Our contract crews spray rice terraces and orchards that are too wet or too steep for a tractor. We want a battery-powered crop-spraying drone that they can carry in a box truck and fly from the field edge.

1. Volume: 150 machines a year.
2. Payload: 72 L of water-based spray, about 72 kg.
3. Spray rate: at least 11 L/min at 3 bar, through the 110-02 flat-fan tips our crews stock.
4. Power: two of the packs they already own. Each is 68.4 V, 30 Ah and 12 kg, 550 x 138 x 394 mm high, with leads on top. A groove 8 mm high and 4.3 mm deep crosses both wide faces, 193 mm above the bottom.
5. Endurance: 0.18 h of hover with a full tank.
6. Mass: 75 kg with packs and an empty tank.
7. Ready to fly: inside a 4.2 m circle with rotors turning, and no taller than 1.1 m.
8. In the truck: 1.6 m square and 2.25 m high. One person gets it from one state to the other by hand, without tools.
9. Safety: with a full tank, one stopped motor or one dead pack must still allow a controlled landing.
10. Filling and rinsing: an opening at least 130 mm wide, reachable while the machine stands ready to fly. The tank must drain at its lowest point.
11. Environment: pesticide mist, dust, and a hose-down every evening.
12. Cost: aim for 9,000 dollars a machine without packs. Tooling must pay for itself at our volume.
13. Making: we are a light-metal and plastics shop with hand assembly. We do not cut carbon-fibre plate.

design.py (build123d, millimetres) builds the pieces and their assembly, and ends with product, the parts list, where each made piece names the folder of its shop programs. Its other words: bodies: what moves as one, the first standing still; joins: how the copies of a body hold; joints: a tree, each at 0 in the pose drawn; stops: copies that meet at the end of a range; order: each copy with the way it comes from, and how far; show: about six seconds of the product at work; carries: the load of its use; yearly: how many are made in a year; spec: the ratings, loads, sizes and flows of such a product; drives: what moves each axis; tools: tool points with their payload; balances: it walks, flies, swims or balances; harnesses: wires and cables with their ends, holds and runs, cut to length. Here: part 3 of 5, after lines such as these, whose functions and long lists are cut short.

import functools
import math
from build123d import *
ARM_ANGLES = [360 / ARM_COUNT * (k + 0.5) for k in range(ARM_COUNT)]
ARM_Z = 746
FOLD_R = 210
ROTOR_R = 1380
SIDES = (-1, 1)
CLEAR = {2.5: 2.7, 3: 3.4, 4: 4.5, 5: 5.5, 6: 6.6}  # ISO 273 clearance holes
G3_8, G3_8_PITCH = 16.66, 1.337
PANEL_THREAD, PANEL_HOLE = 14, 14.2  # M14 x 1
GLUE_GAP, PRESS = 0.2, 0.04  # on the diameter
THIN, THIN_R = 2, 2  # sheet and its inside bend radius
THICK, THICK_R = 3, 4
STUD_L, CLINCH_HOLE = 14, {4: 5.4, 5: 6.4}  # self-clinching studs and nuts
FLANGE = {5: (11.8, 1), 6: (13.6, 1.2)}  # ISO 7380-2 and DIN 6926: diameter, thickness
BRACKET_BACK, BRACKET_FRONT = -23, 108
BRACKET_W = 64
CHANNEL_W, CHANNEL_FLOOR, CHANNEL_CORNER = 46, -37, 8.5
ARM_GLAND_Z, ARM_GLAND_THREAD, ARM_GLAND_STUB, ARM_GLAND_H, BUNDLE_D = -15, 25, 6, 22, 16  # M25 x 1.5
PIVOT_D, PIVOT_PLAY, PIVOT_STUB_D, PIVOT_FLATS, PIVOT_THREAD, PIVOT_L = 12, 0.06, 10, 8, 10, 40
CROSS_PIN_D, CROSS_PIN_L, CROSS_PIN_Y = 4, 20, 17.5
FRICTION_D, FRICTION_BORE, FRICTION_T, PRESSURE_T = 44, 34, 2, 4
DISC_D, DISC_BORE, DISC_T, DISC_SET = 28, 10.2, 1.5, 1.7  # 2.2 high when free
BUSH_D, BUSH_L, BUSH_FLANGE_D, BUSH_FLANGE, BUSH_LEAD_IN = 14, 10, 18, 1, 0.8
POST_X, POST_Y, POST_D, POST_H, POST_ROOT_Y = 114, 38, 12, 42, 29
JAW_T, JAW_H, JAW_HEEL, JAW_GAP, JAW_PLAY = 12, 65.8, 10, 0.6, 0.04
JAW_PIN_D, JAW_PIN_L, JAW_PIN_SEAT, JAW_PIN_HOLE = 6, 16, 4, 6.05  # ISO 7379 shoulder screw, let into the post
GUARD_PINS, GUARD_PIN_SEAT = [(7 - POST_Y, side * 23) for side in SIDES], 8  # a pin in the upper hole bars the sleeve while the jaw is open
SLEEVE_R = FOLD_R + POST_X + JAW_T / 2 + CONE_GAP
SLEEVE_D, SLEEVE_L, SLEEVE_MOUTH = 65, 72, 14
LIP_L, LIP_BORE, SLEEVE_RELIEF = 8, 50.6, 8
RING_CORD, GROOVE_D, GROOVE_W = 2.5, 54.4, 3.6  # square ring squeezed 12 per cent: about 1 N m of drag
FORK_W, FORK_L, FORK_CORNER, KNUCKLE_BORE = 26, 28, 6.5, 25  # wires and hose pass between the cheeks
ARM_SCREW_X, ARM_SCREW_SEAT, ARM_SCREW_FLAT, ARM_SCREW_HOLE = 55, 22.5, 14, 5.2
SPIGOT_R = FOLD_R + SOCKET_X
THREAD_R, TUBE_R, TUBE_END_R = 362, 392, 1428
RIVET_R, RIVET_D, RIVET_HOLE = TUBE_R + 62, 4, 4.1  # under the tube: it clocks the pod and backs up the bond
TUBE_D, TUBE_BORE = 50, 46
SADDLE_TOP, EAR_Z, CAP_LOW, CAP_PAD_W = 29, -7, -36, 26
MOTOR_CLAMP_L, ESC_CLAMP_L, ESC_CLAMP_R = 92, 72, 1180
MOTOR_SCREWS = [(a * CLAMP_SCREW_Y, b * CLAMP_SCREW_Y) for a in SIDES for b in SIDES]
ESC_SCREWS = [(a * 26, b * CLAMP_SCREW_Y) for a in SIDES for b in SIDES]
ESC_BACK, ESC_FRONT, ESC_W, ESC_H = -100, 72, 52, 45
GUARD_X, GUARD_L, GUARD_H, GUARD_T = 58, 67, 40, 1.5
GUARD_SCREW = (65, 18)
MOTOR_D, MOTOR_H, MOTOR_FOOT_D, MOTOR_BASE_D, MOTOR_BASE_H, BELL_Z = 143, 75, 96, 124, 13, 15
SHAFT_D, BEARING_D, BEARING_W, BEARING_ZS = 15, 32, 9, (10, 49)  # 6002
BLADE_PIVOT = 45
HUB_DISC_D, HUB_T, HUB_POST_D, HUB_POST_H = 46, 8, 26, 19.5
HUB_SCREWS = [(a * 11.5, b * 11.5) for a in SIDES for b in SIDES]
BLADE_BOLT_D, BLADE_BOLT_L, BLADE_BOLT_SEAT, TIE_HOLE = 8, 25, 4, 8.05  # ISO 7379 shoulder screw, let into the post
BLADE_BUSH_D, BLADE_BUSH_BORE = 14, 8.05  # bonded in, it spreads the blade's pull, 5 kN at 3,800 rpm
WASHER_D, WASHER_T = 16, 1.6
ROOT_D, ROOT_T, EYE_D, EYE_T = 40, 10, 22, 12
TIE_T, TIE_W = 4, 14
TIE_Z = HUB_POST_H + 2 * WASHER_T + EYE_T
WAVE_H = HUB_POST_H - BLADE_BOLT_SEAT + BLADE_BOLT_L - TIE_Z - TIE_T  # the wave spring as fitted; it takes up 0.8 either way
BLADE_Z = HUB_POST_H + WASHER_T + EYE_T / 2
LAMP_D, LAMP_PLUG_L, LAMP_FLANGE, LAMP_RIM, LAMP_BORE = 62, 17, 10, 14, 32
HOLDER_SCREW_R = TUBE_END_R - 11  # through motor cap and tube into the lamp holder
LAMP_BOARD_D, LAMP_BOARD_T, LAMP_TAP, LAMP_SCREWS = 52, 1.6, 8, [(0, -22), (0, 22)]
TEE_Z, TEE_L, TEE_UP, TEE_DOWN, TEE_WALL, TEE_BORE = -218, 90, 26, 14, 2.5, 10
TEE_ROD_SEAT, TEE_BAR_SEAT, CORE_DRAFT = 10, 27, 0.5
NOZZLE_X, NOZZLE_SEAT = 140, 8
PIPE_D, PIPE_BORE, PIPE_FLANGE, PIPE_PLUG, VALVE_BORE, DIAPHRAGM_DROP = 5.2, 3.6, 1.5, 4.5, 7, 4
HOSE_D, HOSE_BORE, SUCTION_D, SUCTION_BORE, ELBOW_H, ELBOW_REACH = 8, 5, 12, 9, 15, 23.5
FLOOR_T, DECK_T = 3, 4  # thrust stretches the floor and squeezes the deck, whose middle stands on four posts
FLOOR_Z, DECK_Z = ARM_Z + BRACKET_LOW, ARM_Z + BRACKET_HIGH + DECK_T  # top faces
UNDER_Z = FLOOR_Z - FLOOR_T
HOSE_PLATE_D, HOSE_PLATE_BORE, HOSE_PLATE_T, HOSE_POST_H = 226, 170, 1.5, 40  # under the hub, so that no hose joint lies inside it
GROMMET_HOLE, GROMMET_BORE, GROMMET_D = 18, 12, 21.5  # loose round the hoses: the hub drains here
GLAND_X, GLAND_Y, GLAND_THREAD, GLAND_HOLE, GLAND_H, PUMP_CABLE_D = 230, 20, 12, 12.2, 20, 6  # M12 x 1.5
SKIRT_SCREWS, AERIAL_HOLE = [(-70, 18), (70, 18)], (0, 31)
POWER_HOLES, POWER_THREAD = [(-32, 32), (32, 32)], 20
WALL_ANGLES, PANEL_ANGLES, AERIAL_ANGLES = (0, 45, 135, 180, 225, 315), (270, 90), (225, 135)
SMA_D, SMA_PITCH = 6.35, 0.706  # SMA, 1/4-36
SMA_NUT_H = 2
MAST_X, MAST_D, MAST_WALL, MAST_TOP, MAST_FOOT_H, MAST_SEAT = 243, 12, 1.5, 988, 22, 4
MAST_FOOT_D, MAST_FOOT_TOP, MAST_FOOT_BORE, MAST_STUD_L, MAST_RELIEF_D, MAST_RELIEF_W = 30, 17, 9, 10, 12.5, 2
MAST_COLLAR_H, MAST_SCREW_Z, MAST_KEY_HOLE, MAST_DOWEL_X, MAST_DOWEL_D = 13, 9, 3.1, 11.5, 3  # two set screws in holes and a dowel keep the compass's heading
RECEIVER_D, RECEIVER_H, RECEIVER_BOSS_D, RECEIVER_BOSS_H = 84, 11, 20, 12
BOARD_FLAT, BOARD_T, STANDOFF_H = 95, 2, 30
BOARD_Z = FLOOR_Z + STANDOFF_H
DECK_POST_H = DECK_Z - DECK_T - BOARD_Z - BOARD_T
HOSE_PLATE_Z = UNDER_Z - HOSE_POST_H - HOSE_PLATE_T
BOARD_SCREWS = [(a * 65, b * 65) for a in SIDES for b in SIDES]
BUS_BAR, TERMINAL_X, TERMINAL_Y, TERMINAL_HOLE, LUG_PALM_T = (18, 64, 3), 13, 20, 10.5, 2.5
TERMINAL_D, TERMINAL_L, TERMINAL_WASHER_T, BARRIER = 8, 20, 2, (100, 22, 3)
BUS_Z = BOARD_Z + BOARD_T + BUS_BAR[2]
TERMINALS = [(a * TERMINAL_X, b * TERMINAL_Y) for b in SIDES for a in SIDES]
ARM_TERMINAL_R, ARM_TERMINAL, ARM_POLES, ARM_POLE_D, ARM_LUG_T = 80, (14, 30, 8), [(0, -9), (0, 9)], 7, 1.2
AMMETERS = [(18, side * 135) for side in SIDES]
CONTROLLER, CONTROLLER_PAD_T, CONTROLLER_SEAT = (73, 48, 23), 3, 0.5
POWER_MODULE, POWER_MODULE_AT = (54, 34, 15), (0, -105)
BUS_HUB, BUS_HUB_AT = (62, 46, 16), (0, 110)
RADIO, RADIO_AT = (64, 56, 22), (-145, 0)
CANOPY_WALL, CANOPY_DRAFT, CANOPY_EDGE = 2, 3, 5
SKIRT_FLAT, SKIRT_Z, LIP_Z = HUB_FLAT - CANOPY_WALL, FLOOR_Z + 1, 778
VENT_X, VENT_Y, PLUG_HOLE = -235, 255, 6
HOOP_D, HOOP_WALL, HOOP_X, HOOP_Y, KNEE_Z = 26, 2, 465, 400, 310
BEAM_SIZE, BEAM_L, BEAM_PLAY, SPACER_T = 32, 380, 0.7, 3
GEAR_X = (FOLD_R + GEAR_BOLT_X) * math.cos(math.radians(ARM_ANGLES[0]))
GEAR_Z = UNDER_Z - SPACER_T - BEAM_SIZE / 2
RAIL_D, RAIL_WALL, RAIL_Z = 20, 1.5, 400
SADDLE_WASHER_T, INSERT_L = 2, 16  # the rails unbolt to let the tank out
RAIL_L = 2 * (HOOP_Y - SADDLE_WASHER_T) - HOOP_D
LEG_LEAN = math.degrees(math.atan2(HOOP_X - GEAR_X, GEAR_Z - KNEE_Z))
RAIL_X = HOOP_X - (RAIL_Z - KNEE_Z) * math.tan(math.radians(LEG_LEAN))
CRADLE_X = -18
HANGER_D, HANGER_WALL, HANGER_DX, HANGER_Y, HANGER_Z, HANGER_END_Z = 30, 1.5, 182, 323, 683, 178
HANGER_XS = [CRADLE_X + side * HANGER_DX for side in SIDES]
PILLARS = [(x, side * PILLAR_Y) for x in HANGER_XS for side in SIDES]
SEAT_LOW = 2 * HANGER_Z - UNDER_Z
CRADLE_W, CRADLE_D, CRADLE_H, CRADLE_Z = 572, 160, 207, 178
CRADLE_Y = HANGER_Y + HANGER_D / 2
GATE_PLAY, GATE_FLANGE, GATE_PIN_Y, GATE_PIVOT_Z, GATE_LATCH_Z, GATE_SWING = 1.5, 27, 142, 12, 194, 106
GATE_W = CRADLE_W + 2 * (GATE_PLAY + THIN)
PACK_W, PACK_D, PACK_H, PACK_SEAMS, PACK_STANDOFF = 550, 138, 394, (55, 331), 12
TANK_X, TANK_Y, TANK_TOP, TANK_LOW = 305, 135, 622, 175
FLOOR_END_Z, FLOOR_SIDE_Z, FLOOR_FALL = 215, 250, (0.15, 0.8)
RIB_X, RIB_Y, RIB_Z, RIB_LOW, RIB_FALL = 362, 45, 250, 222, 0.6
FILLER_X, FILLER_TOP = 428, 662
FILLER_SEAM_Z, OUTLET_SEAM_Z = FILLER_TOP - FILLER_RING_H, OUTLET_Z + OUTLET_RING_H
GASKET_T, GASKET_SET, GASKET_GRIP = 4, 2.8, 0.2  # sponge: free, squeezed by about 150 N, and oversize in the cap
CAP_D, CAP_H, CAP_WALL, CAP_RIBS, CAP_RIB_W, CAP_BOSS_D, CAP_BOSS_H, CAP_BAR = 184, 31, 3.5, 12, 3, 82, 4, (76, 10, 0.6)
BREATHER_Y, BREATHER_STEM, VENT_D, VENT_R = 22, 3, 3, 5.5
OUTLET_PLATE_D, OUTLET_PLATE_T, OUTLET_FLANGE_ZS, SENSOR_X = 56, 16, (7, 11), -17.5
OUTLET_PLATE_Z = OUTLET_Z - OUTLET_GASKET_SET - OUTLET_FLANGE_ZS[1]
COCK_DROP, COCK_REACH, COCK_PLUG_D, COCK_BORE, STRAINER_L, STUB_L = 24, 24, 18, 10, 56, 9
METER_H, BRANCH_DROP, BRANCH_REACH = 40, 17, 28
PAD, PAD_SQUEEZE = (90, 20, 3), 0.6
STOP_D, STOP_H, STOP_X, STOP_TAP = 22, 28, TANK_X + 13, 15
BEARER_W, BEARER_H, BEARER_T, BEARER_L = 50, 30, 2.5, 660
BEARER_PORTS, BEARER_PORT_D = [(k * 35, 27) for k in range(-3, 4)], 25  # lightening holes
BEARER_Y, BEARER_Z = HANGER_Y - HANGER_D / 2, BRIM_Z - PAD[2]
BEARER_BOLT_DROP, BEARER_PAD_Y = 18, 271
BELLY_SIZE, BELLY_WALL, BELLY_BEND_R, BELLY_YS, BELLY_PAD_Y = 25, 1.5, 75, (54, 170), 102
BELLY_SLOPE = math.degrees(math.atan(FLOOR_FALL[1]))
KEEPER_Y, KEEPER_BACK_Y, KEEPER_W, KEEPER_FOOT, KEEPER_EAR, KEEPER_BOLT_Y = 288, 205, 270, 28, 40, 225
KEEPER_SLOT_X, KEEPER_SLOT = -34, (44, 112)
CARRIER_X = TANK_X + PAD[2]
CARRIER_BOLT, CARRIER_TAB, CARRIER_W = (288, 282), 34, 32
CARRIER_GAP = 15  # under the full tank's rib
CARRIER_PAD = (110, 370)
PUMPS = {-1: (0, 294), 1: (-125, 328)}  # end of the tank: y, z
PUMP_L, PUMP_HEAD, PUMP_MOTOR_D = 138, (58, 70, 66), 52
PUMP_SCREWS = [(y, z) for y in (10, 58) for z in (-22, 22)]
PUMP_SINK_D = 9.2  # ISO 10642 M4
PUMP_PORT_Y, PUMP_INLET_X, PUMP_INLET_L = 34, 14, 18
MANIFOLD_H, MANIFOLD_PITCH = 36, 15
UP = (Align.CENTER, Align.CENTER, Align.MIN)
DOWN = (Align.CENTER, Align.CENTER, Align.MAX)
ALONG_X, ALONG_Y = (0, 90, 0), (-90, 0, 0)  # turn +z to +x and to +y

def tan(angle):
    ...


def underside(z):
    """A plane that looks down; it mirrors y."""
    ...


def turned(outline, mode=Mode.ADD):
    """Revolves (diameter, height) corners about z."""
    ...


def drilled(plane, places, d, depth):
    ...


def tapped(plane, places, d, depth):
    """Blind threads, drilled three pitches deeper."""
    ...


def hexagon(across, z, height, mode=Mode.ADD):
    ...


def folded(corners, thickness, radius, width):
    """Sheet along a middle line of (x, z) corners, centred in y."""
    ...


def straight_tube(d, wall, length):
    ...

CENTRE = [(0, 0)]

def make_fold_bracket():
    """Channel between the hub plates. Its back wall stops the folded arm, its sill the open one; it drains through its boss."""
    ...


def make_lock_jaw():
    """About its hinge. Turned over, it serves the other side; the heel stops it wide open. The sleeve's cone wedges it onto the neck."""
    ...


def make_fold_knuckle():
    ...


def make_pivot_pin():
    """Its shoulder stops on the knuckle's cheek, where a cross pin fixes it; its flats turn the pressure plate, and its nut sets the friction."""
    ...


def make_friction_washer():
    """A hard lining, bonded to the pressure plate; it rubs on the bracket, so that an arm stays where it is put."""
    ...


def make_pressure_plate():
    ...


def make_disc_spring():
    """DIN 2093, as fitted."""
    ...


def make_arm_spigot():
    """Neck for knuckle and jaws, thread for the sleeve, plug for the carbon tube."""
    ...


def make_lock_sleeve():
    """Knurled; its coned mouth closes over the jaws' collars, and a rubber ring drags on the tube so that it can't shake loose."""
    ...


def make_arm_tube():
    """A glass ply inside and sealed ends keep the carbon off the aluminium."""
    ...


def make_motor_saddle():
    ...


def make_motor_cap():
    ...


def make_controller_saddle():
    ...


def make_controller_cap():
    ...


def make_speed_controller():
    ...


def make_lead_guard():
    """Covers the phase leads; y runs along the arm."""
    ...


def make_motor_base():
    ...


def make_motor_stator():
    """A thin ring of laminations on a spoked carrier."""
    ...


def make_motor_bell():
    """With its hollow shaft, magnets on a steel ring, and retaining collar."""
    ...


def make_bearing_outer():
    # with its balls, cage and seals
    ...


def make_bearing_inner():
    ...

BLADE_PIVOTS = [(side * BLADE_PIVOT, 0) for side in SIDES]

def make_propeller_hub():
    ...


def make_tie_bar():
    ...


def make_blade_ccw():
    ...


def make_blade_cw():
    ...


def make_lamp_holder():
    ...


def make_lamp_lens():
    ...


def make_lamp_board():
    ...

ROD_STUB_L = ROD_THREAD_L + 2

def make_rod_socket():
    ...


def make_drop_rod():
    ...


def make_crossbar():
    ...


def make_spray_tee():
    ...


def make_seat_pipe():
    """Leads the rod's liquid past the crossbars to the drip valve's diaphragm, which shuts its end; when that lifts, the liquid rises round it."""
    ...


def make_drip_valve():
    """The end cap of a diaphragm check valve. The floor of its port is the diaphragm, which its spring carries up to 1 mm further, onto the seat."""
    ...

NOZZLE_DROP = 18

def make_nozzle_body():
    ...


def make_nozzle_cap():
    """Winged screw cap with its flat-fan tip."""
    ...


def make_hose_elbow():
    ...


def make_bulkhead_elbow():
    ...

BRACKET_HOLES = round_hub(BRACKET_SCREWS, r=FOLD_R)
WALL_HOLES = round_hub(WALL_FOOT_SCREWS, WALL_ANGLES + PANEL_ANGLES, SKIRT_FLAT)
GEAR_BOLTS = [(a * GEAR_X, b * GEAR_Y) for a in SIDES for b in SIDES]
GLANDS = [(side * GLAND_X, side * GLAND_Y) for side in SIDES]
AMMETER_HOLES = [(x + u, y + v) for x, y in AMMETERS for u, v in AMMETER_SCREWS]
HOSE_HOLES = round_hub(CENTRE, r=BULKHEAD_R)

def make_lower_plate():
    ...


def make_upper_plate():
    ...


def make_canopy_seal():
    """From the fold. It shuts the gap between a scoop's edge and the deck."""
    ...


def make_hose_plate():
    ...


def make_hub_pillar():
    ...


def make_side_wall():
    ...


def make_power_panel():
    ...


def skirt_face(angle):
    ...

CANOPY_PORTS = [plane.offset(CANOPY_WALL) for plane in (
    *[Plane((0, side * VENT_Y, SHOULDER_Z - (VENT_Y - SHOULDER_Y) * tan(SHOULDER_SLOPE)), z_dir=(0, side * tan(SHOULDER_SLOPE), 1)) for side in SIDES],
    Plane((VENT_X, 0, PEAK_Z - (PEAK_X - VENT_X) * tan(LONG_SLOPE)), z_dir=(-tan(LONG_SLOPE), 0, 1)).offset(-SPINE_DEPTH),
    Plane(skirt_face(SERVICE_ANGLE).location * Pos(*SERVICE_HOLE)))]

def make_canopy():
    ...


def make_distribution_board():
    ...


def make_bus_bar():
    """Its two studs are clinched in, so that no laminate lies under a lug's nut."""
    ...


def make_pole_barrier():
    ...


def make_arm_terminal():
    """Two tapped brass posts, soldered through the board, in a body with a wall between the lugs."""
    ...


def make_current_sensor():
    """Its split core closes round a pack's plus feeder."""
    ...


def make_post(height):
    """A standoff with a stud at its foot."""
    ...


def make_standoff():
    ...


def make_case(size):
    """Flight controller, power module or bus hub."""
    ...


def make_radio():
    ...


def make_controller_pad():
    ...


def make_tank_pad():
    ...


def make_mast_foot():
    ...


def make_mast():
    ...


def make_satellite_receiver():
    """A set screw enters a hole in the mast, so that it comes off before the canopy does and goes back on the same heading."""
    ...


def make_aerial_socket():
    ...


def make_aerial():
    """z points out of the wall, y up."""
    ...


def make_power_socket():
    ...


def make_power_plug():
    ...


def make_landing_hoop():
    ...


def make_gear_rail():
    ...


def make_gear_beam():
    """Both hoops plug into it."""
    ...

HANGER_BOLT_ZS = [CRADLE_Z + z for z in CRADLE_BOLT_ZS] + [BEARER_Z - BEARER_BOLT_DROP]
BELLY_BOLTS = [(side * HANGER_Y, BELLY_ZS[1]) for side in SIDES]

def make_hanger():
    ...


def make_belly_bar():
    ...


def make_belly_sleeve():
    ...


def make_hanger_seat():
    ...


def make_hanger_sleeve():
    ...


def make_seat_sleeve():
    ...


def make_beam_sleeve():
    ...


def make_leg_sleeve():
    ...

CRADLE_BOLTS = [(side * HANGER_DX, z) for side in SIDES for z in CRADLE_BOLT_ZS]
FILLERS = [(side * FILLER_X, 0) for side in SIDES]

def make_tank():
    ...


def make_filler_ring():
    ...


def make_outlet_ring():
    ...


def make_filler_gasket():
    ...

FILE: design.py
def make_valve_handle():
    """With its L-ported plug. It points where the liquid goes: to the pumps, shut at 90, to the drain at 180."""
    with BuildPart() as handle:
        turned([(0, 8), (COCK_PLUG_D, 8), (COCK_PLUG_D, -22), (0, -22)])
        with BuildSketch(Plane.XY.offset(-14)):
            with Locations((0, -10)):
                SlotOverall(50, 7, rotation=90)
        extrude(amount=-8)
        Cylinder(COCK_BORE / 2, 8, align=UP, mode=Mode.SUBTRACT)
        drilled(Plane.XZ.offset(COCK_PLUG_D), CENTRE, COCK_BORE + 0.4, COCK_PLUG_D + 5.4)
    return handle.part


def make_flow_meter():
    with BuildPart() as meter:
        hexagon(22, 0, -METER_H)
        Cylinder(G3_8 / 2, STUB_L, align=UP)
        with Locations((0, -14, -METER_H / 2)):
            Cylinder(15, 22, rotation=ALONG_X)
        Hole(5.5)
        drilled(underside(-METER_H), CENTRE, G3_8, 10)
    return meter.part


def make_strainer():
    """In line behind the valve; its ribbed bowl screws off with the screen, which is left undrawn"""
    with BuildPart() as strainer:
        hexagon(24, 0, -STRAINER_L)
        with Locations(Plane.YZ.location * Pos(0, -STRAINER_L / 2)):
            Cylinder(19, 22, align=UP)
            Cylinder(16, 64, align=UP)
            with Locations((0, 0, 26)):
                with PolarLocations(16, 8):
                    Box(4, 3, 34, align=UP)
        Cylinder(G3_8 / 2, STUB_L, align=UP)
        Hole(5.5)
        drilled(Plane.YZ.offset(61), [(0, -STRAINER_L / 2)], 26, 59)
        drilled(underside(-STRAINER_L), CENTRE, G3_8, STUB_L + 1)
    return strainer.part


def make_level_sensor():
    with BuildPart() as sensor:
        hexagon(10, 0, -10)
        turned([(0, 0), (8, 0), (8, OUTLET_PLATE_T), (6, OUTLET_PLATE_T), (6, 24), (0, 27)])
    return sensor.part


def make_suction_tee():
    with BuildPart() as tee:
        Cylinder(G3_8 / 2, 8, align=UP)
        hexagon(20, 0, -5)
        Cylinder(9, BRANCH_DROP, align=DOWN)
        with Locations((0, 0, -BRANCH_DROP)):
            Cylinder(10.5, 2 * BRANCH_REACH, rotation=ALONG_X)
            Cylinder(SUCTION_BORE / 2, 2 * BRANCH_REACH, rotation=ALONG_X, mode=Mode.SUBTRACT)
            with GridLocations(2 * BRANCH_REACH - 4, 0, 2, 1):  # tube supports
                Box(4, 1, SUCTION_D)
        drilled(Plane.XY.offset(8), CENTRE, 11, 8 + BRANCH_DROP)
    return tee.part


BEARER_HOLES = sorted(side * x for x in HANGER_XS for side in SIDES)  # it fits either way round


def bearer_section():
    with BuildSketch(mode=Mode.PRIVATE) as section:
        Rectangle(BEARER_W, BEARER_T, align=(Align.MIN, Align.MAX))
        Rectangle(BEARER_T, BEARER_H, align=(Align.MIN, Align.MAX))
    return section.sketch


def make_tank_bearer():
    """An angle, from its outer corner: the tank lies on the leg along +y."""
    with BuildPart() as bearer:
        extrude(Plane.YZ * bearer_section(), BEARER_L / 2, both=True)
        drilled(Plane.XZ, [(x, -BEARER_BOLT_DROP) for x in BEARER_HOLES], CLEAR[5], BEARER_T)
        drilled(Plane.XY, [(side * CARRIER_BOLT[0], BEARER_Y - CARRIER_BOLT[1]) for side in SIDES], 5, BEARER_T)
        drilled(Plane.XY, [(side * STOP_X, BEARER_Y - BEARER_PAD_Y) for side in SIDES], CLEAR[6], BEARER_T)
        drilled(Plane.XY, BEARER_PORTS, BEARER_PORT_D, BEARER_T)
    return bearer.part


def make_tank_stop():
    """Stands on a bearer's end and stops the tank lengthwise."""
    with BuildPart() as stop:
        Cylinder(STOP_D / 2, STOP_H, align=UP)
        chamfer(stop.edges().sort_by(Axis.Z)[-1], 3)
        tapped(underside(0), CENTRE, 6, STOP_TAP)
    return stop.part


KEEPER_H = HANGER_Z - HANGER_D / 2 - TANK_TOP - PAD[2] + PAD_SQUEEZE
KEEPER_LINE = [(KEEPER_BACK_Y - KEEPER_Y, -THIN / 2), (-THIN / 2, -THIN / 2), (-THIN / 2, THIN / 2 - KEEPER_H), (-KEEPER_FOOT, THIN / 2 - KEEPER_H)]


def make_tank_keeper():
    """Ties the hangers together and holds the tank down; x points outward."""
    with BuildPart() as keeper:
        folded(KEEPER_LINE, THIN, THIN_R, KEEPER_W)
        with BuildSketch():
            with Locations((KEEPER_BOLT_Y - KEEPER_Y, 0)):
                RectangleRounded(KEEPER_EAR, 2 * HANGER_DX + HANGER_D, 6)
        extrude(amount=-THIN)
        with BuildSketch():
            with Locations((KEEPER_SLOT_X, 0)):
                with GridLocations(0, KEEPER_W / 2 - 5, 1, 2):
                    RectangleRounded(*KEEPER_SLOT, 6)
        extrude(amount=-THIN, mode=Mode.SUBTRACT)
        drilled(Plane.XY, [(KEEPER_BOLT_Y - KEEPER_Y, side * HANGER_DX) for side in SIDES], CLEAR[5], THIN)
    return keeper.part


CARRIER_TOP, CARRIER_LOW = BEARER_Z - BEARER_T, 170
CARRIER_LINE = [(THICK - CARRIER_TAB, CARRIER_TOP - THICK / 2), (THICK / 2, CARRIER_TOP - THICK / 2), (THICK / 2, CARRIER_LOW)]


def pump_place(end):
    """Where the pump sits on its carrier, seen from outside."""
    y, z = PUMPS[end]
    return end * y, z


def pump_holes(end):
    y, z = pump_place(end)
    return [(0, y + u, z + v) for u, v in PUMP_SCREWS]


def pump_carrier(end, low):
    """A yoke from bearer to bearer, steadied on the tank by pads."""
    y, z = pump_place(end)
    with BuildPart() as carrier:
        folded(CARRIER_LINE, THICK, THICK_R, 2 * BEARER_Y)
        with BuildSketch(Plane.YZ):
            half = [(CARRIER_BOLT[1], CARRIER_TOP + 1), (CARRIER_BOLT[1], CARRIER_TOP - 50), (CARRIER_PAD[0], CARRIER_PAD[1] + 55), (CARRIER_PAD[0], low)]
            with BuildLine():
                FilletPolyline(*half, *[(-u, v) for u, v in reversed(half)], radius=CARRIER_W * 0.7)
            trace(line_width=CARRIER_W)
            with Locations((y + PUMP_PORT_Y, z)):
                RectangleRounded(PUMP_HEAD[1], PUMP_HEAD[2], 6)
        extrude(amount=CARRIER_TAB, both=True, mode=Mode.INTERSECT)
        drilled(Plane.XY.offset(CARRIER_TOP), [(CARRIER_BOLT[0] - CARRIER_X, side * CARRIER_BOLT[1]) for side in SIDES], CLEAR[5], THICK)
        with Locations(*[Plane(place, z_dir=(-1, 0, 0)) for place in pump_holes(end)]):  # flush toward the tank
            CounterSinkHole(CLEAR[4] / 2, PUMP_SINK_D / 2, THICK, 90)
    return carrier.part


def make_front_pump_carrier():
    return pump_carrier(-1, PUMPS[-1][1])


def make_rear_pump_carrier():
    return pump_carrier(1, RIB_LOW - CARRIER_W / 2 - CARRIER_GAP)


PUMP_AXIS_X = PUMP_HEAD[0] / 2


def make_pump():
    """Head with diaphragm and valves, motor can with stator and driver; its back is x = 0."""
    with BuildPart() as pump:
        with Locations((PUMP_AXIS_X, PUMP_PORT_Y, 0)):
            Box(*PUMP_HEAD)
        chamfer(pump.edges().filter_by(Axis.Y).group_by(Axis.X)[-1], 10)
        with Locations((PUMP_AXIS_X, -PUMP_L / 2, 0)):
            Cylinder(PUMP_MOTOR_D / 2, PUMP_L / 2, rotation=ALONG_Y, align=UP)
        with Locations((PUMP_INLET_X, PUMP_PORT_Y, 0)):
            Cylinder(10, PUMP_HEAD[2] / 2 + PUMP_INLET_L, align=DOWN)
        for d, start, length in ((30, -52, 42), (8.05, -60, 108), (26, 24, 16), (42, 52, 8)):  # rotor, bearings, eccentric, pumping chamber
            with Locations((PUMP_AXIS_X, start, 0)):
                Cylinder(d / 2, length, rotation=ALONG_Y, align=UP, mode=Mode.SUBTRACT)
        drilled(Plane.YZ.offset(10), PUMP_SCREWS, 4, 10)
        drilled(Plane.XY, [(PUMP_AXIS_X + 4, PUMP_PORT_Y)], 3, PUMP_HEAD[2])  # breather
        with Locations((PUMP_INLET_X, PUMP_PORT_Y - 4, -12), (PUMP_AXIS_X, PUMP_PORT_Y - 4, 19)):  # valve passages
            Cylinder(4, 28, rotation=ALONG_Y, align=UP)
        drilled(Plane.XY.offset(-12), [(PUMP_INLET_X, PUMP_PORT_Y)], 7.5, PUMP_HEAD[2] / 2)
        drilled(Plane.XY.offset(PUMP_HEAD[2] / 2), [(PUMP_AXIS_X, PUMP_PORT_Y)], G3_8, 12)
        drilled(underside(-PUMP_HEAD[2] / 2 - PUMP_INLET_L), [(PUMP_INLET_X, -PUMP_PORT_Y)], SUCTION_BORE, 24)
        with Locations((PUMP_INLET_X, PUMP_PORT_Y, -PUMP_HEAD[2] / 2 - PUMP_INLET_L)):  # tube support
            Box(SUCTION_D, 1, 4, align=UP)
    return pump.part


def make_pump_rotor():
    with BuildPart() as rotor:
        for d, start, length, throw in ((28, -50, 38, 0), (8, -59.9, 107.8, 0), (19, 26, 12, 1.5)):
            with Locations((throw, start, 0)):
                Cylinder(d / 2, length, rotation=ALONG_Y, align=UP)
    return rotor.part


MANIFOLD_PORTS = [(a * MANIFOLD_PITCH / 2, b * MANIFOLD_PITCH / 2) for a in SIDES for b in SIDES]


def make_manifold():
    with BuildPart() as manifold:
        Cylinder(G3_8 / 2, 9, align=DOWN)
        hexagon(20, 0, 6)
        with BuildSketch(Plane.XY.offset(6)):
            RectangleRounded(2 * MANIFOLD_PITCH, 2 * MANIFOLD_PITCH, 7)
        extrude(amount=MANIFOLD_H - 6)
        drilled(Plane.XY.offset(MANIFOLD_H), MANIFOLD_PORTS, HOSE_BORE, MANIFOLD_H - 12)
        drilled(Plane.XY.offset(14), CENTRE, 24, 5)
        drilled(Plane.XY.offset(10), CENTRE, 11, 20)
    return manifold.part


# ======== Standard parts
def make_cap_screw(d, length):
    """ISO 4762."""
    head, key = {2.5: (4.5, 2), 5: (8.5, 4)}[d]
    with BuildPart() as screw:
        turned([(0, -length), (d, -length), (d, 0), (head, 0), (head, d), (0, d)])
        hexagon(key, d, -d / 2, Mode.SUBTRACT)
    return screw.part


def make_button_screw(d, length):
    """ISO 7380."""
    key = {3: 2, 4: 2.5, 5: 3, 6: 4}[d]
    with BuildPart() as screw:
        turned([(0, -length), (d, -length), (d, 0), (1.9 * d, 0), (1.7 * d, 0.22 * d), (0.85 * d, 0.55 * d), (0, 0.55 * d)])
        hexagon(key, 0.55 * d, -0.4 * d, Mode.SUBTRACT)
    return screw.part


def make_flange_screw(d, length):
    """ISO 7380-2."""
    plain, (across, thickness) = make_button_screw(d, length), FLANGE[d]
    with BuildPart() as screw:
        add(plain)
        turned([(d, 0), (across, 0), (across, thickness), (d, thickness)])
    return screw.part


def make_sunk_screw(d, length):
    """ISO 10642."""
    with BuildPart() as screw:
        turned([(0, -length), (d, -length), (d, -0.62 * d), (2.24 * d, 0), (0, 0)])
        hexagon(2.5, 0, -d / 2, Mode.SUBTRACT)
    return screw.part


def make_blind_rivet():
    """ISO 15983, as set through tube and plug."""
    grip = 4.4
    with BuildPart() as rivet:
        turned([(2, -grip - 2.5), (RIVET_D, -grip - 2.5), (5.6, -grip - 1), (5.6, -grip), (RIVET_D, -grip), (RIVET_D, 0), (2 * RIVET_D, 0), (6, 1), (2, 1.3)])
    return rivet.part


def make_canopy_plug(length, width, corner):
    """Snaps into the canopy: a vent or a blank."""
    with BuildPart() as plug:
        with BuildSketch():
            RectangleRounded(length, width, corner)
        extrude(amount=1.5)
        turned([(4, 0), (PLUG_HOLE - 0.1, 0), (PLUG_HOLE - 0.1, -CANOPY_WALL - 0.2), (PLUG_HOLE + 0.7, -CANOPY_WALL - 0.2), (5, -CANOPY_WALL - 3), (4, -CANOPY_WALL - 3)])
    return plug.part


def make_shoulder_screw(d, length):
    """ISO 7379."""
    thread, reach, head, height, key = {6: (5, 9.5, 10, 4.5, 3), 8: (6, 11, 13, 5.5, 4)}[d]
    with BuildPart() as screw:
        turned([(0, -reach), (thread, -reach), (thread, 0), (d, 0), (d, length), (head, length), (head, length + height), (0, length + height)])
        hexagon(key, length + height, -height / 2, Mode.SUBTRACT)
    return screw.part

def make_washer(bore, d, thickness):
    return straight_tube(d, (d - bore) / 2, thickness)


def make_set_screw(d, length):
    """ISO 4026."""
    with BuildPart() as screw:
        Cylinder(d / 2, length, align=DOWN)
        hexagon(d / 2, 0, -d / 2, Mode.SUBTRACT)
    return screw.part


def make_spring_pin(d, length):
    """ISO 8752."""
    with BuildPart() as pin:
        Cylinder(d / 2, length)
        chamfer(pin.edges().filter_by(GeomType.CIRCLE), 0.1 * d)
        Hole(0.3 * d)
        Box(0.5, d, length, align=(Align.CENTER, Align.MIN, Align.CENTER), mode=Mode.SUBTRACT)
    return pin.part


def make_sleeve_ring():
    return straight_tube(TUBE_D + 2 * RING_CORD, RING_CORD, RING_CORD)


def make_breather():
    """Its umbrella lies under the cap's vents: air comes in, liquid stays in."""
    with BuildPart() as valve:
        turned([(0, -1.6), (6, -1.5), (18, -0.5), (18, 0), (BREATHER_STEM, 0), (BREATHER_STEM, CAP_WALL), (BREATHER_STEM + 0.8, CAP_WALL), (2, CAP_WALL + 2), (0, CAP_WALL + 2)])
    return valve.part


def make_nut(d, across, height):
    with BuildPart() as nut:
        hexagon(across, 0, height)
        Hole(d / 2)
    return nut.part


def make_lock_nut(d=5):
    """ISO 7040."""
    across, body, height = {5: (8, 4.7, 6.2), 8: (13, 6.8, 9.2), 10: (16, 8.4, 11.4)}[d]
    with BuildPart() as nut:
        hexagon(across, 0, body)
        Cylinder(0.45 * across, height, align=UP)
        Hole(d / 2)
    return nut.part


def make_flange_nut():
    """DIN 6926 M5, with a nylon insert."""
    plain, (across, thickness) = make_lock_nut(), FLANGE[5]
    with BuildPart() as nut:
        turned([(5, 0), (across, 0), (across, thickness), (5, thickness)])
        with Locations((0, 0, thickness)):
            add(plain)
    return nut.part


def make_pivot_bush():
    with BuildPart() as bush:
        with Locations((0, 0, BUSH_FLANGE - BUSH_L)):
            Cylinder(BUSH_D / 2, BUSH_L, align=UP)
        chamfer(bush.edges().filter_by(GeomType.CIRCLE).sort_by(Axis.Z)[0], BUSH_LEAD_IN, BUSH_LEAD_IN * tan(30), reference=bush.faces().filter_by(GeomType.CYLINDER)[0])
        Cylinder(BUSH_FLANGE_D / 2, BUSH_FLANGE, align=UP)
        Hole(PIVOT_D / 2)
        rims = bush.edges().filter_by(GeomType.CIRCLE).group_by(Axis.Z)[-1].sort_by(SortBy.RADIUS)
        chamfer(rims[0], 0.3 * BUSH_FLANGE)
        fillet(rims[-1], 0.2 * BUSH_FLANGE)
    return bush.part


def make_arm_grommet():
    with BuildPart() as grommet:
        turned([(GROMMET_BORE, 2), (GROMMET_D, 2), (GROMMET_D, 0), (GROMMET_HOLE, 0), (GROMMET_HOLE, -FLOOR_T), (GROMMET_D, -FLOOR_T), (GROMMET_D, -FLOOR_T - 2), (GROMMET_BORE, -FLOOR_T - 2)])
    return grommet.part


def make_arm_gland():
    """Its thread points into the bracket. Its split four-hole seal, drawn as one bore, grips leads and hose"""
    with BuildPart() as gland:
        turned([(0, ARM_GLAND_STUB), (ARM_GLAND_THREAD, ARM_GLAND_STUB), (ARM_GLAND_THREAD, -7), (28, -7), (28, -18), (22, -ARM_GLAND_H), (0, -ARM_GLAND_H)])
        hexagon(29, 0, -4)
        hexagon(29, -7, -8)
        Hole(BUNDLE_D / 2)
        drilled(Plane.XY.offset(ARM_GLAND_STUB), CENTRE, 21, ARM_GLAND_STUB + ARM_GLAND_H - 8)
    return gland.part


def make_cable_gland():
    """Its thread points up through the panel; the dome nut squeezes the seal onto the cable."""
    with BuildPart() as gland:
        turned([(0, 8), (GLAND_THREAD, 8), (GLAND_THREAD, -5), (14, -5), (14, -15), (10, -GLAND_H), (0, -GLAND_H)])
        hexagon(15, 0, -3)
        hexagon(15, -5, -5)
        Hole(PUMP_CABLE_D / 2)
    return gland.part


def make_tube_plug():
    ribs = HANGER_D - 2 * HANGER_WALL + PRESS
    with BuildPart() as plug:
        turned([(0, -3), (HANGER_D - 3, -3), (HANGER_D, -1.5), (HANGER_D, 0), (ribs, 0), (ribs, 7), (ribs - 2, 8), (ribs - 4, 8), (ribs - 4, -1), (0, -1)])
    return plug.part


def make_rail_insert():
    with BuildPart() as insert:
        Cylinder((RAIL_D + PRESS) / 2 - RAIL_WALL, INSERT_L, align=UP)
        chamfer(insert.edges().sort_by(Axis.Z)[-1], 1)
        Hole(3)
    return insert.part


def make_clinch_stud(d, length, sheet):
    with BuildPart() as stud:
        turned([(0, -length), (d, -length), (d, -sheet), (d + PRESS, 0.5 - sheet), (d + PRESS, 0), (d + 1.5, 0), (d + 1.5, 0.5), (0, 0.5)])
    return stud.part


def make_clinch_nut(d):
    body = {4: 7.9, 5: 8.7}[d]
    with BuildPart() as nut:
        turned([(d, -0.9), (CLINCH_HOLE[d], -0.9), (CLINCH_HOLE[d], 0), (body, 0), (body, 2), (d, 2)])
    return nut.part


def make_saddle_washer():
    """Its flat face is z = 0; the leg lies along x."""
    with BuildPart() as washer:
        add(straight_tube(RAIL_D, (RAIL_D - 8.4) / 2, SADDLE_WASHER_T + 4))
        with Locations((0, 0, SADDLE_WASHER_T + HOOP_D / 2)):
            Cylinder(HOOP_D / 2, HOOP_D, rotation=ALONG_X, mode=Mode.SUBTRACT)
    return washer.part


# ======== Places
def facing(side):
    """Turns +z toward -y or +y."""
    return Rot(-90 * side, 0, 0)


ARMS = [Pos(0, 0, ARM_Z) * Rot(0, 0, angle) for angle in ARM_ANGLES]
FOLDS = [arm * Pos(FOLD_R, 0, 0) for arm in ARMS]
PODS = [arm * Pos(ROTOR_R, 0, 0) for arm in ARMS]
ESC_CLAMPS = [arm * Pos(ESC_CLAMP_R, 0, 0) for arm in ARMS]
ESCS = [clamp * Pos(0, 0, SADDLE_TOP) for clamp in ESC_CLAMPS]
MOTORS = [pod * Pos(0, 0, SADDLE_TOP) for pod in PODS]
PROPS = [motor * Pos(0, 0, MOTOR_H) * Rot(0, 0, 90) for motor in MOTORS]
BLADES = [[prop * Rot(0, 0, turn) * Pos(BLADE_PIVOT, 0, BLADE_Z) for turn in (0, 180)] for prop in PROPS]
OUTWARD, FLIP = Rot(*ALONG_X), Rot(180, 0, 0)
LAMPS = [arm * Pos(TUBE_END_R, 0, 0) * OUTWARD for arm in ARMS]
BARS = [pod * Pos(0, 0, TEE_Z) * Rot(0, 0, turn) for pod in PODS for turn in (0, 180)]
PIVOTS = [fold * facing(side) for fold in FOLDS for side in SIDES]
JAWS = [fold * Rot(turn, 0, 0) * Pos(POST_X, POST_Y, 0) for fold in FOLDS for turn in (180, 0)]
BULKHEADS = [Pos(x, y, HOSE_PLATE_Z) * Rot(0, 0, 0 if x > 0 else 180) * FLIP for x, y in HOSE_HOLES]  # each looks toward its pump
ARM_TERMINALS = [Rot(0, 0, angle) * Pos(ARM_TERMINAL_R, 0, BOARD_Z + BOARD_T) for angle in ARM_ANGLES]
COCK = Pos(0, 0, OUTLET_PLATE_Z - COCK_DROP)
STRAINER = COCK * Pos(0, -COCK_REACH, 0) * facing(1)
METER = STRAINER * Pos(0, 0, -STRAINER_L)
SUCTION_TEE = METER * Pos(0, 0, -METER_H)
BELLY_XS = [x - side * (HANGER_D + BELLY_SIZE) / 2 for x, side in zip(HANGER_XS, SIDES)]
BELLY_SEATS = [Pos(x - side * BELLY_SIZE / 2, y, z) * Rot(0, side * 90, 0) for x, side in zip(BELLY_XS, SIDES) for y, z in BELLY_BOLTS]  # z through bar and hanger
BELLY_PADS = [Pos(x, side * BELLY_PAD_Y, FLOOR_SIDE_Z + (BELLY_PAD_Y - TANK_Y) * FLOOR_FALL[1]) * Rot(side * BELLY_SLOPE, 0, 90) * Pos(0, 0, -PAD[2]) for x in BELLY_XS for side in SIDES]
RAIL_ENDS = [Pos(a * RAIL_X, b * RAIL_L / 2, RAIL_Z) * Rot(0, 90 - a * LEG_LEAN, 0) * facing(b) for b in SIDES for a in SIDES]
CRADLES = [Pos(CRADLE_X, 0, CRADLE_Z) * Rot(0, 0, turn) * Pos(0, -CRADLE_Y, 0) for turn in (0, 180)]
GATE_ENDS = [cradle * Pos(side * GATE_W / 2, -GATE_PIN_Y, 0) * Rot(0, side * 90, 0) for cradle in CRADLES for side in SIDES]
INSIDE_TRAY = Pos(0, 0, -GATE_PLAY - 2 * THIN) * FLIP
PACKS = [Pos(CRADLE_X, side * (CRADLE_Y + THIN + PACK_STANDOFF + PACK_D / 2), CRADLE_Z + THIN) for side in SIDES]
KEEPERS = [Pos(CRADLE_X, 0, HANGER_Z - HANGER_D / 2) * Rot(0, 0, side * 90) * Pos(KEEPER_Y, 0, 0) for side in SIDES]
KEEPER_BOLTS = [(x, side * KEEPER_BOLT_Y) for side in SIDES for x in HANGER_XS]
KEEPER_SEATS = [Pos(x, y, HANGER_Z - HANGER_D / 2) for x, y in KEEPER_BOLTS]  # each from the face that the hanger carries, z through the tube
BEARER_SEATS = [Pos(x, side * BEARER_Y, HANGER_BOLT_ZS[-1]) * facing(side) for side in SIDES for x in HANGER_XS]
CRADLE_SEATS = [cradle * Pos(x, 0, z) * facing(1) for cradle in CRADLES for x, z in CRADLE_BOLTS]
ON_HANGER = Pos(0, 0, HANGER_D)
TANK_STOPS = [Pos(a * STOP_X, b * BEARER_PAD_Y, BEARER_Z) for b in SIDES for a in SIDES]
CARRIERS = [Rot(0, 0, turn) * Pos(CARRIER_X, 0, 0) for turn in (180, 0)]
CARRIER_BOLTS = [(a * CARRIER_BOLT[0], b * CARRIER_BOLT[1]) for b in SIDES for a in SIDES]
PUMP_SEATS = [carrier * Pos(THICK, *pump_place(end)) for carrier, end in zip(CARRIERS, SIDES)]
MANIFOLDS = [seat * Pos(PUMP_AXIS_X, PUMP_PORT_Y, PUMP_HEAD[2] / 2) for seat in PUMP_SEATS]
POWER_SOCKETS = [skirt_face(angle).location * Pos(*hole) for angle in PANEL_ANGLES for hole in POWER_HOLES]
PLUG_TURNS = (-70, -35, -145, -110)  # the leads leave downward and toward +x
POWER_PLUGS = [socket * Rot(0, 0, turn) for socket, turn in zip(POWER_SOCKETS, PLUG_TURNS)]
AERIALS = [skirt_face(angle).location * Pos(*AERIAL_HOLE) for angle in AERIAL_ANGLES]


def copies(piece, places):
    return [place * piece for place in places]


if __name__ == "__main__":
    assembly = Compound(children=[
        Pos(0, 0, FLOOR_Z) * make_lower_plate(),  # Lower plate-1
        Pos(0, 0, DECK_Z) * make_upper_plate(),  # Upper plate-1
        make_canopy(),  # Canopy-1
        *copies(make_fold_bracket(), FOLDS),  # Fold bracket
        *copies(make_button_screw(4, 12), [Pos(x, y, UNDER_Z) * FLIP for x, y in BRACKET_HOLES]),  # Floor screw
        *copies(make_button_screw(4, 12), [Pos(x, y, DECK_Z) for x, y in BRACKET_HOLES]),  # Deck screw
        *copies(make_arm_grommet(), [Pos(x, y, FLOOR_Z) for x, y in HOSE_HOLES]),  # Arm grommet
        *copies(make_arm_gland(), [fold * Pos(BRACKET_BACK, 0, ARM_GLAND_Z) * OUTWARD for fold in FOLDS]),  # Arm gland
        *copies(make_canopy_seal(), [fold * Pos(0, 0, DECK_Z - ARM_Z) for fold in FOLDS]),  # Canopy seal
        *copies(make_canopy_plug(10, 10, 4.9), [plane.location for plane in CANOPY_PORTS[:3]]),  # Canopy vent
        CANOPY_PORTS[3].location * make_canopy_plug(13, 9, 1),  # Service plug-1
        *copies(make_pivot_bush(), [fold * Pos(0, side * CHANNEL_W / 2, 0) * facing(-side) for fold in FOLDS for side in SIDES]),  # Pivot bush
        *copies(make_fold_knuckle(), FOLDS),  # Fold knuckle
        *copies(make_friction_washer(), [pivot * Pos(0, 0, BRACKET_W / 2) for pivot in PIVOTS]),  # Friction washer
        *copies(make_pressure_plate(), [pivot * Pos(0, 0, BRACKET_W / 2 + FRICTION_T) for pivot in PIVOTS]),  # Pressure plate
        *copies(make_disc_spring(), [pivot * Pos(0, 0, BRACKET_W / 2 + FRICTION_T + PRESSURE_T) for pivot in PIVOTS]),  # Disc spring
        *copies(make_lock_nut(PIVOT_THREAD), [pivot * Pos(0, 0, BRACKET_W / 2 + FRICTION_T + PRESSURE_T + DISC_SET) for pivot in PIVOTS]),  # Pivot nut
        *copies(make_pivot_pin(), [pivot * Pos(0, 0, FORK_W / 2) for pivot in PIVOTS]),  # Pivot pin
        *copies(make_spring_pin(CROSS_PIN_D, CROSS_PIN_L), [fold * Pos(0, side * CROSS_PIN_Y, 0) for fold in FOLDS for side in SIDES]),  # Cross pin
        *copies(make_lock_jaw(), JAWS),  # Lock jaw
        *copies(make_spring_pin(CROSS_PIN_D, CROSS_PIN_L), [jaw * Pos(GUARD_PIN_SEAT - (JAW_T + CROSS_PIN_L) / 2, *GUARD_PINS[k % 2]) * OUTWARD for k, jaw in enumerate(JAWS)]),  # Guard pin
        *copies(make_shoulder_screw(JAW_PIN_D, JAW_PIN_L), [fold * Rot(turn, 0, 0) * Pos(POST_X, side * POST_Y, POST_H / 2 - JAW_PIN_SEAT) for fold in FOLDS for turn in (0, 180) for side in SIDES]),  # Jaw screw
        *copies(make_arm_spigot(), [arm * Pos(SPIGOT_R, 0, 0) * OUTWARD for arm in ARMS]),  # Arm spigot
        *copies(make_button_screw(5, 10), [fold * Pos(ARM_SCREW_X, 0, ARM_SCREW_SEAT) for fold in FOLDS]),  # Arm screw
        *copies(make_lock_sleeve(), [arm * Pos(SLEEVE_R, 0, 0) * OUTWARD for arm in ARMS]),  # Lock sleeve
        *copies(make_sleeve_ring(), [arm * Pos(SLEEVE_R + SLEEVE_L - LIP_L / 2, 0, 0) * OUTWARD for arm in ARMS]),  # Sleeve ring
        *copies(make_arm_tube(), [arm * Pos(TUBE_R, 0, 0) for arm in ARMS]),  # Arm tube
        *copies(make_blind_rivet(), [arm * Pos(RIVET_R, 0, -TUBE_D / 2) * FLIP for arm in ARMS]),  # Tube rivet
        *copies(make_motor_saddle(), PODS),  # Motor saddle
        *copies(make_motor_cap(), PODS),  # Motor cap
        *copies(make_cap_screw(5, 45), [pod * Pos(x, y, EAR_Z) * FLIP for pod in PODS for x, y in MOTOR_SCREWS]),  # Motor screw
        *copies(make_controller_saddle(), ESC_CLAMPS),  # Controller saddle
        *copies(make_controller_cap(), ESC_CLAMPS),  # Controller cap
        *copies(make_cap_screw(5, 45), [clamp * Pos(x, y, EAR_Z) * FLIP for clamp in ESC_CLAMPS for x, y in ESC_SCREWS]),  # Controller screw
        *copies(make_speed_controller(), ESCS),  # Speed controller
        *copies(make_lead_guard(), [esc * Pos(GUARD_X + GUARD_L / 2, 0, 0) * Rot(0, 0, -90) for esc in ESCS]),  # Lead guard
        *copies(make_button_screw(3, 8), [esc * Pos(GUARD_SCREW[0], side * (ESC_W / 2 + GUARD_T), GUARD_SCREW[1]) * facing(side) for esc in ESCS for side in SIDES]),  # Guard screw
        *copies(make_motor_base(), MOTORS),  # Motor base
        *copies(make_motor_stator(), MOTORS),  # Motor stator
        *copies(make_motor_bell(), MOTORS),  # Motor bell
        *copies(make_bearing_outer(), [motor * Pos(0, 0, z) for motor in MOTORS for z in BEARING_ZS]),  # Motor bearing outer
        *copies(make_bearing_inner(), [motor * Pos(0, 0, z) for motor in MOTORS for z in BEARING_ZS]),  # Motor bearing inner
        *copies(make_propeller_hub(), PROPS),  # Propeller hub
        *copies(make_button_screw(5, 16), [prop * Pos(x, y, HUB_T) for prop in PROPS for x, y in HUB_SCREWS]),  # Hub screw
        *copies(make_blade_ccw(), [place for pair in BLADES[0::2] for place in pair]),  # Blade CCW
        *copies(make_blade_cw(), [place for pair in BLADES[1::2] for place in pair]),  # Blade CW
        *copies(make_washer(BLADE_BUSH_BORE, BLADE_BUSH_D, EYE_T), [place * Pos(0, 0, -EYE_T / 2) for pair in BLADES for place in pair]),  # Blade bush
        *copies(make_washer(8.4, WASHER_D, WASHER_T), [place * Pos(0, 0, z) for pair in BLADES for z in (-EYE_T / 2 - WASHER_T, EYE_T / 2) for place in pair]),  # Blade washer
        *copies(make_tie_bar(), [prop * Pos(0, 0, TIE_Z) for prop in PROPS]),  # Tie bar
        *copies(make_washer(8.4, 13, WAVE_H), [prop * Pos(x, y, TIE_Z + TIE_T) for prop in PROPS for x, y in BLADE_PIVOTS]),  # Wave washer
        *copies(make_shoulder_screw(BLADE_BOLT_D, BLADE_BOLT_L), [prop * Pos(x, y, HUB_POST_H - BLADE_BOLT_SEAT) for prop in PROPS for x, y in BLADE_PIVOTS]),  # Blade bolt
        *copies(make_lamp_holder(), LAMPS),  # Lamp holder
        *copies(make_button_screw(3, 20), [arm * Pos(HOLDER_SCREW_R, 0, CAP_LOW) * FLIP for arm in ARMS]),  # Holder screw
        *copies(make_lamp_board(), [lamp * Pos(0, 0, LAMP_RIM) for lamp in LAMPS]),  # Lamp board
        *copies(make_cap_screw(2.5, 8), [lamp * Pos(x, y, LAMP_RIM + LAMP_BOARD_T) for lamp in LAMPS for x, y in LAMP_SCREWS]),  # Lamp screw
        *copies(make_lamp_lens(), [lamp * Pos(0, 0, LAMP_FLANGE) for lamp in LAMPS]),  # Lamp lens
        *copies(make_rod_socket(), [pod * Pos(0, 0, CAP_LOW) for pod in PODS]),  # Rod socket
        *copies(make_hose_elbow(), [pod * Pos(0, 0, CAP_LOW + ROD_STUB_L) * Rot(0, 0, 180) for pod in PODS]),  # Hose elbow
        *copies(make_drop_rod(), [pod * Pos(0, 0, TEE_Z + TEE_ROD_SEAT + PIPE_FLANGE) for pod in PODS]),  # Drop rod
        *copies(make_seat_pipe(), [pod * Pos(0, 0, TEE_Z + TEE_ROD_SEAT) for pod in PODS]),  # Seat pipe
        *copies(make_spray_tee(), [pod * Pos(0, 0, TEE_Z) for pod in PODS]),  # Spray tee
        *copies(make_drip_valve(), [pod * Pos(0, 0, TEE_Z - TEE_DOWN) for pod in PODS]),  # Drip valve
        *copies(make_crossbar(), [bar * Pos(TEE_BAR_SEAT, 0, 0) * OUTWARD for bar in BARS]),  # Crossbar
        *copies(make_nozzle_body(), [bar * Pos(NOZZLE_X, 0, 0) for bar in BARS]),  # Nozzle body
        *copies(make_nozzle_cap(), [bar * Pos(NOZZLE_X, 0, -NOZZLE_DROP) for bar in BARS]),  # Nozzle cap
        *copies(make_bulkhead_elbow(), BULKHEADS),  # Bulkhead elbow
        *copies(make_nut(PANEL_THREAD, 18, 4), [place * Pos(0, 0, -HOSE_PLATE_T) * FLIP for place in BULKHEADS]),  # Bulkhead nut
        Pos(0, 0, HOSE_PLATE_Z) * make_hose_plate(),  # Hose plate-1
        *copies(make_post(HOSE_POST_H), [Pos(x, y, UNDER_Z) * FLIP for x, y in BOARD_SCREWS]),  # Hose post
        *copies(make_cable_gland(), [Pos(x, y, UNDER_Z) for x, y in GLANDS]),  # Cable gland
        *copies(make_nut(GLAND_THREAD, 17, 5), [Pos(x, y, FLOOR_Z) for x, y in GLANDS]),  # Gland nut
        *copies(make_side_wall(), [Rot(0, 0, angle) * Pos(SKIRT_FLAT, 0, FLOOR_Z) for angle in WALL_ANGLES]),  # Side wall
        *copies(make_power_panel(), [Rot(0, 0, angle) * Pos(SKIRT_FLAT, 0, FLOOR_Z) for angle in PANEL_ANGLES]),  # Power panel
        *copies(make_button_screw(4, 8), [Pos(x, y, UNDER_Z) * FLIP for x, y in WALL_HOLES]),  # Wall screw
        *copies(make_button_screw(4, 8), [skirt_face(angle).location * Pos(x, y, CANOPY_WALL) for angle in WALL_ANGLES for x, y in SKIRT_SCREWS]),  # Canopy screw
        *copies(make_clinch_nut(4), [Pos(x, y, FLOOR_Z + THIN) for x, y in WALL_HOLES]),  # Wall nut
        *copies(make_clinch_nut(4), [skirt_face(angle).location * Pos(x, y, -THIN) * FLIP for angle in WALL_ANGLES for x, y in SKIRT_SCREWS]),  # Canopy nut
        *copies(make_power_socket(), POWER_SOCKETS),  # Power socket
        *copies(make_nut(POWER_THREAD, 26, 5), [socket * Pos(0, 0, -THIN) * FLIP for socket in POWER_SOCKETS]),  # Socket nut
        *copies(make_power_plug(), POWER_PLUGS),  # Power plug
        *copies(make_aerial_socket(), AERIALS),  # Aerial socket
        *copies(make_nut(SMA_D, 8, SMA_NUT_H), AERIALS),  # Aerial nut
        *copies(make_aerial(), [place * Pos(0, 0, SMA_NUT_H) for place in AERIALS]),  # Aerial
        *copies(make_standoff(), [Pos(x, y, FLOOR_Z) for x, y in BOARD_SCREWS]),  # Standoff
        *copies(make_button_screw(4, 12), [Pos(x, y, HOSE_PLATE_Z) * FLIP for x, y in BOARD_SCREWS]),  # Standoff screw
        Pos(0, 0, BOARD_Z) * make_distribution_board(),  # Distribution board-1
        *copies(make_post(DECK_POST_H), [Pos(x, y, BOARD_Z + BOARD_T) for x, y in BOARD_SCREWS]),  # Deck post
        *copies(make_button_screw(4, 12), [Pos(x, y, DECK_Z) for x, y in BOARD_SCREWS]),  # Post screw
        *copies(make_bus_bar(), [Pos(side * TERMINAL_X, 0, BOARD_Z + BOARD_T) for side in SIDES]),  # Bus bar
        *copies(make_clinch_stud(TERMINAL_D, TERMINAL_L, BUS_BAR[2]), [Pos(x, y, BOARD_Z + BOARD_T) * FLIP for x, y in TERMINALS]),  # Terminal bolt
        *copies(make_washer(8.4, 18, TERMINAL_WASHER_T), [Pos(x, y, BUS_Z + LUG_PALM_T) for x, y in TERMINALS]),  # Terminal washer
        *copies(make_lock_nut(TERMINAL_D), [Pos(x, y, BUS_Z + LUG_PALM_T + TERMINAL_WASHER_T) for x, y in TERMINALS]),  # Terminal nut
        Plane.YZ.offset(-BARRIER[2] / 2).location * Pos(0, BOARD_Z + BOARD_T + BARRIER[1] / 2) * make_pole_barrier(),  # Pole barrier-1
        *copies(make_arm_terminal(), ARM_TERMINALS),  # Arm terminal
        *copies(make_button_screw(5, 8), [place * Pos(x, y, ARM_TERMINAL[2] + ARM_LUG_T) for place in ARM_TERMINALS for x, y in ARM_POLES]),  # Lug screw
        *copies(make_current_sensor(), [Pos(x, y, FLOOR_Z) for x, y in AMMETERS]),  # Current sensor
        *copies(make_button_screw(4, 12), [Pos(x, y, UNDER_Z) * FLIP for x, y in AMMETER_HOLES]),  # Sensor screw
        Pos(0, 0, DECK_Z - CONTROLLER_SEAT) * make_controller_pad(),  # Controller pad-1
        Pos(0, 0, DECK_Z - CONTROLLER_SEAT + CONTROLLER_PAD_T) * make_case(CONTROLLER),  # Flight controller-1
        Pos(*POWER_MODULE_AT, DECK_Z) * make_case(POWER_MODULE),  # Power module-1
        Pos(*BUS_HUB_AT, DECK_Z) * make_case(BUS_HUB),  # Bus hub-1
        Pos(*RADIO_AT, DECK_Z) * make_radio(),  # Radio-1
        Pos(MAST_X, 0, DECK_Z) * make_mast_foot(),  # Mast foot-1
        Pos(MAST_X, 0, DECK_Z - DECK_T) * FLIP * make_nut(PANEL_THREAD, 18, 4),  # Mast nut-1
        Pos(MAST_X, 0, DECK_Z + MAST_SEAT) * make_mast(),  # Mast-1
        Pos(MAST_X, 0, MAST_TOP) * make_satellite_receiver(),  # Satellite receiver-1
        Pos(MAST_X + RECEIVER_BOSS_D / 2, 0, MAST_TOP - RECEIVER_BOSS_H / 2) * OUTWARD * make_set_screw(3, 5),  # Receiver screw-1
        Pos(MAST_X + MAST_FOOT_D / 2, 0, DECK_Z + MAST_SCREW_Z) * OUTWARD * make_set_screw(3, 10),  # Mast screw-1
        Pos(MAST_X + MAST_DOWEL_X, 0, DECK_Z) * make_spring_pin(MAST_DOWEL_D, 2 * DECK_T),  # Mast dowel-1
        *copies(make_hub_pillar(), [Pos(x, y, FLOOR_Z) for x, y in PILLARS]),  # Hub pillar
        *copies(make_button_screw(6, 16), [Pos(x, y, DECK_Z) for x, y in PILLARS]),  # Pillar screw
        *copies(make_hanger_seat(), [Pos(x, y, z) * Rot(turn, 0, 90) for z, turn in ((UNDER_Z, 0), (SEAT_LOW, 180)) for x, y in PILLARS]),  # Hanger seat
        *copies(make_seat_sleeve(), [Pos(x, y, SEAT_LOW) for x, y in PILLARS]),  # Seat sleeve
        *copies(make_hanger_sleeve(), KEEPER_SEATS + BEARER_SEATS + CRADLE_SEATS),  # Hanger sleeve
        *copies(make_hanger(), [Pos(x, 0, 0) for x in HANGER_XS]),  # Hanger
        *copies(make_tube_plug(), [Pos(x, side * HANGER_Y, HANGER_END_Z) for x in HANGER_XS for side in SIDES]),  # Tube plug
        *copies(make_flange_screw(6, 55), [Pos(x, y, SEAT_LOW) * FLIP for x, y in PILLARS]),  # Hanger bolt
        *copies(make_landing_hoop(), [Rot(0, 0, turn) for turn in (0, 180)]),  # Landing hoop
        *copies(make_gear_rail(), [end * FLIP for end in RAIL_ENDS[:2]]),  # Gear rail
        *copies(make_rail_insert(), [end * FLIP for end in RAIL_ENDS]),  # Rail insert
        *copies(make_saddle_washer(), RAIL_ENDS),  # Saddle washer
        *copies(make_leg_sleeve(), RAIL_ENDS),  # Leg sleeve
        *copies(make_flange_screw(6, 40), [end * Pos(0, 0, SADDLE_WASHER_T + HOOP_D) for end in RAIL_ENDS]),  # Rail bolt
        *copies(make_gear_beam(), [Pos(side * GEAR_X, 0, GEAR_Z) * Rot(0, 0, 90) for side in SIDES]),  # Gear beam
        *copies(make_washer(6.4, 17, SPACER_T), [Pos(x, y, UNDER_Z - SPACER_T) for x, y in GEAR_BOLTS]),  # Gear spacer

        *copies(make_beam_sleeve(), [Pos(x, y, GEAR_Z - BEAM_SIZE / 2) for x, y in GEAR_BOLTS]),  # Beam sleeve
        *copies(make_flange_screw(6, 50), [Pos(x, y, GEAR_Z - BEAM_SIZE / 2) * FLIP for x, y in GEAR_BOLTS]),  # Gear bolt
        *copies(make_tank_keeper(), KEEPERS),  # Tank keeper
        *copies(make_flange_screw(5, 40), [seat * ON_HANGER for seat in KEEPER_SEATS]),  # Keeper bolt
        *copies(make_lock_nut(), [seat * Pos(0, 0, -THIN) * FLIP for seat in KEEPER_SEATS]),  # Keeper nut
        *copies(make_tank_bearer(), [Rot(0, 0, turn) * Pos(0, -BEARER_Y, BEARER_Z) for turn in (0, 180)]),  # Tank bearer
        *copies(make_flange_screw(5, 40), [seat * ON_HANGER for seat in BEARER_SEATS]),  # Bearer bolt
        *copies(make_lock_nut(), [seat * Pos(0, 0, -BEARER_T) * FLIP for seat in BEARER_SEATS]),  # Bearer nut
        *copies(make_tank_pad(), [Pos(x, side * BEARER_PAD_Y, BEARER_Z) for side in SIDES for x in HANGER_XS]),  # Tank pad
        *copies(make_tank_pad(), [Pos(CRADLE_X, side * BEARER_PAD_Y, TANK_TOP - PAD_SQUEEZE) for side in SIDES]),  # Tank pad
        *copies(make_tank_pad(), [carrier * Pos(-PAD[2], side * CARRIER_PAD[0], CARRIER_PAD[1]) * OUTWARD for carrier in CARRIERS for side in SIDES]),  # Tank pad
        *copies(make_tank_pad(), BELLY_PADS),  # Tank pad
        *copies(make_tank_pad(), [CARRIERS[0] * Plane.YZ.offset(-PAD[2]).location * Pos(*pump_place(-1))]),  # Tank pad
        *copies(make_belly_bar(), [Pos(x, 0, 0) for x in BELLY_XS]),  # Belly bar
        *copies(make_belly_sleeve(), BELLY_SEATS),  # Belly sleeve
        *copies(make_flange_screw(5, 65), [seat * Pos(0, 0, BELLY_SIZE + HANGER_D) for seat in BELLY_SEATS]),  # Belly bolt
        *copies(make_flange_nut(), [seat * FLIP for seat in BELLY_SEATS]),  # Belly nut
        *copies(make_tank_stop(), TANK_STOPS),  # Tank stop
        *copies(make_button_screw(6, 16), [stop * Pos(0, 0, -BEARER_T) * FLIP for stop in TANK_STOPS]),  # Stop screw
        make_tank(),  # Tank-1
        *copies(make_filler_ring(), [Pos(x, y, FILLER_SEAM_Z) for x, y in FILLERS]),  # Filler ring
        Pos(0, 0, OUTLET_SEAM_Z) * FLIP * make_outlet_ring(),  # Outlet ring-1
        *copies(make_filler_gasket(), [Pos(x, y, FILLER_TOP + GASKET_SET - GASKET_T) for x, y in FILLERS]),  # Filler gasket
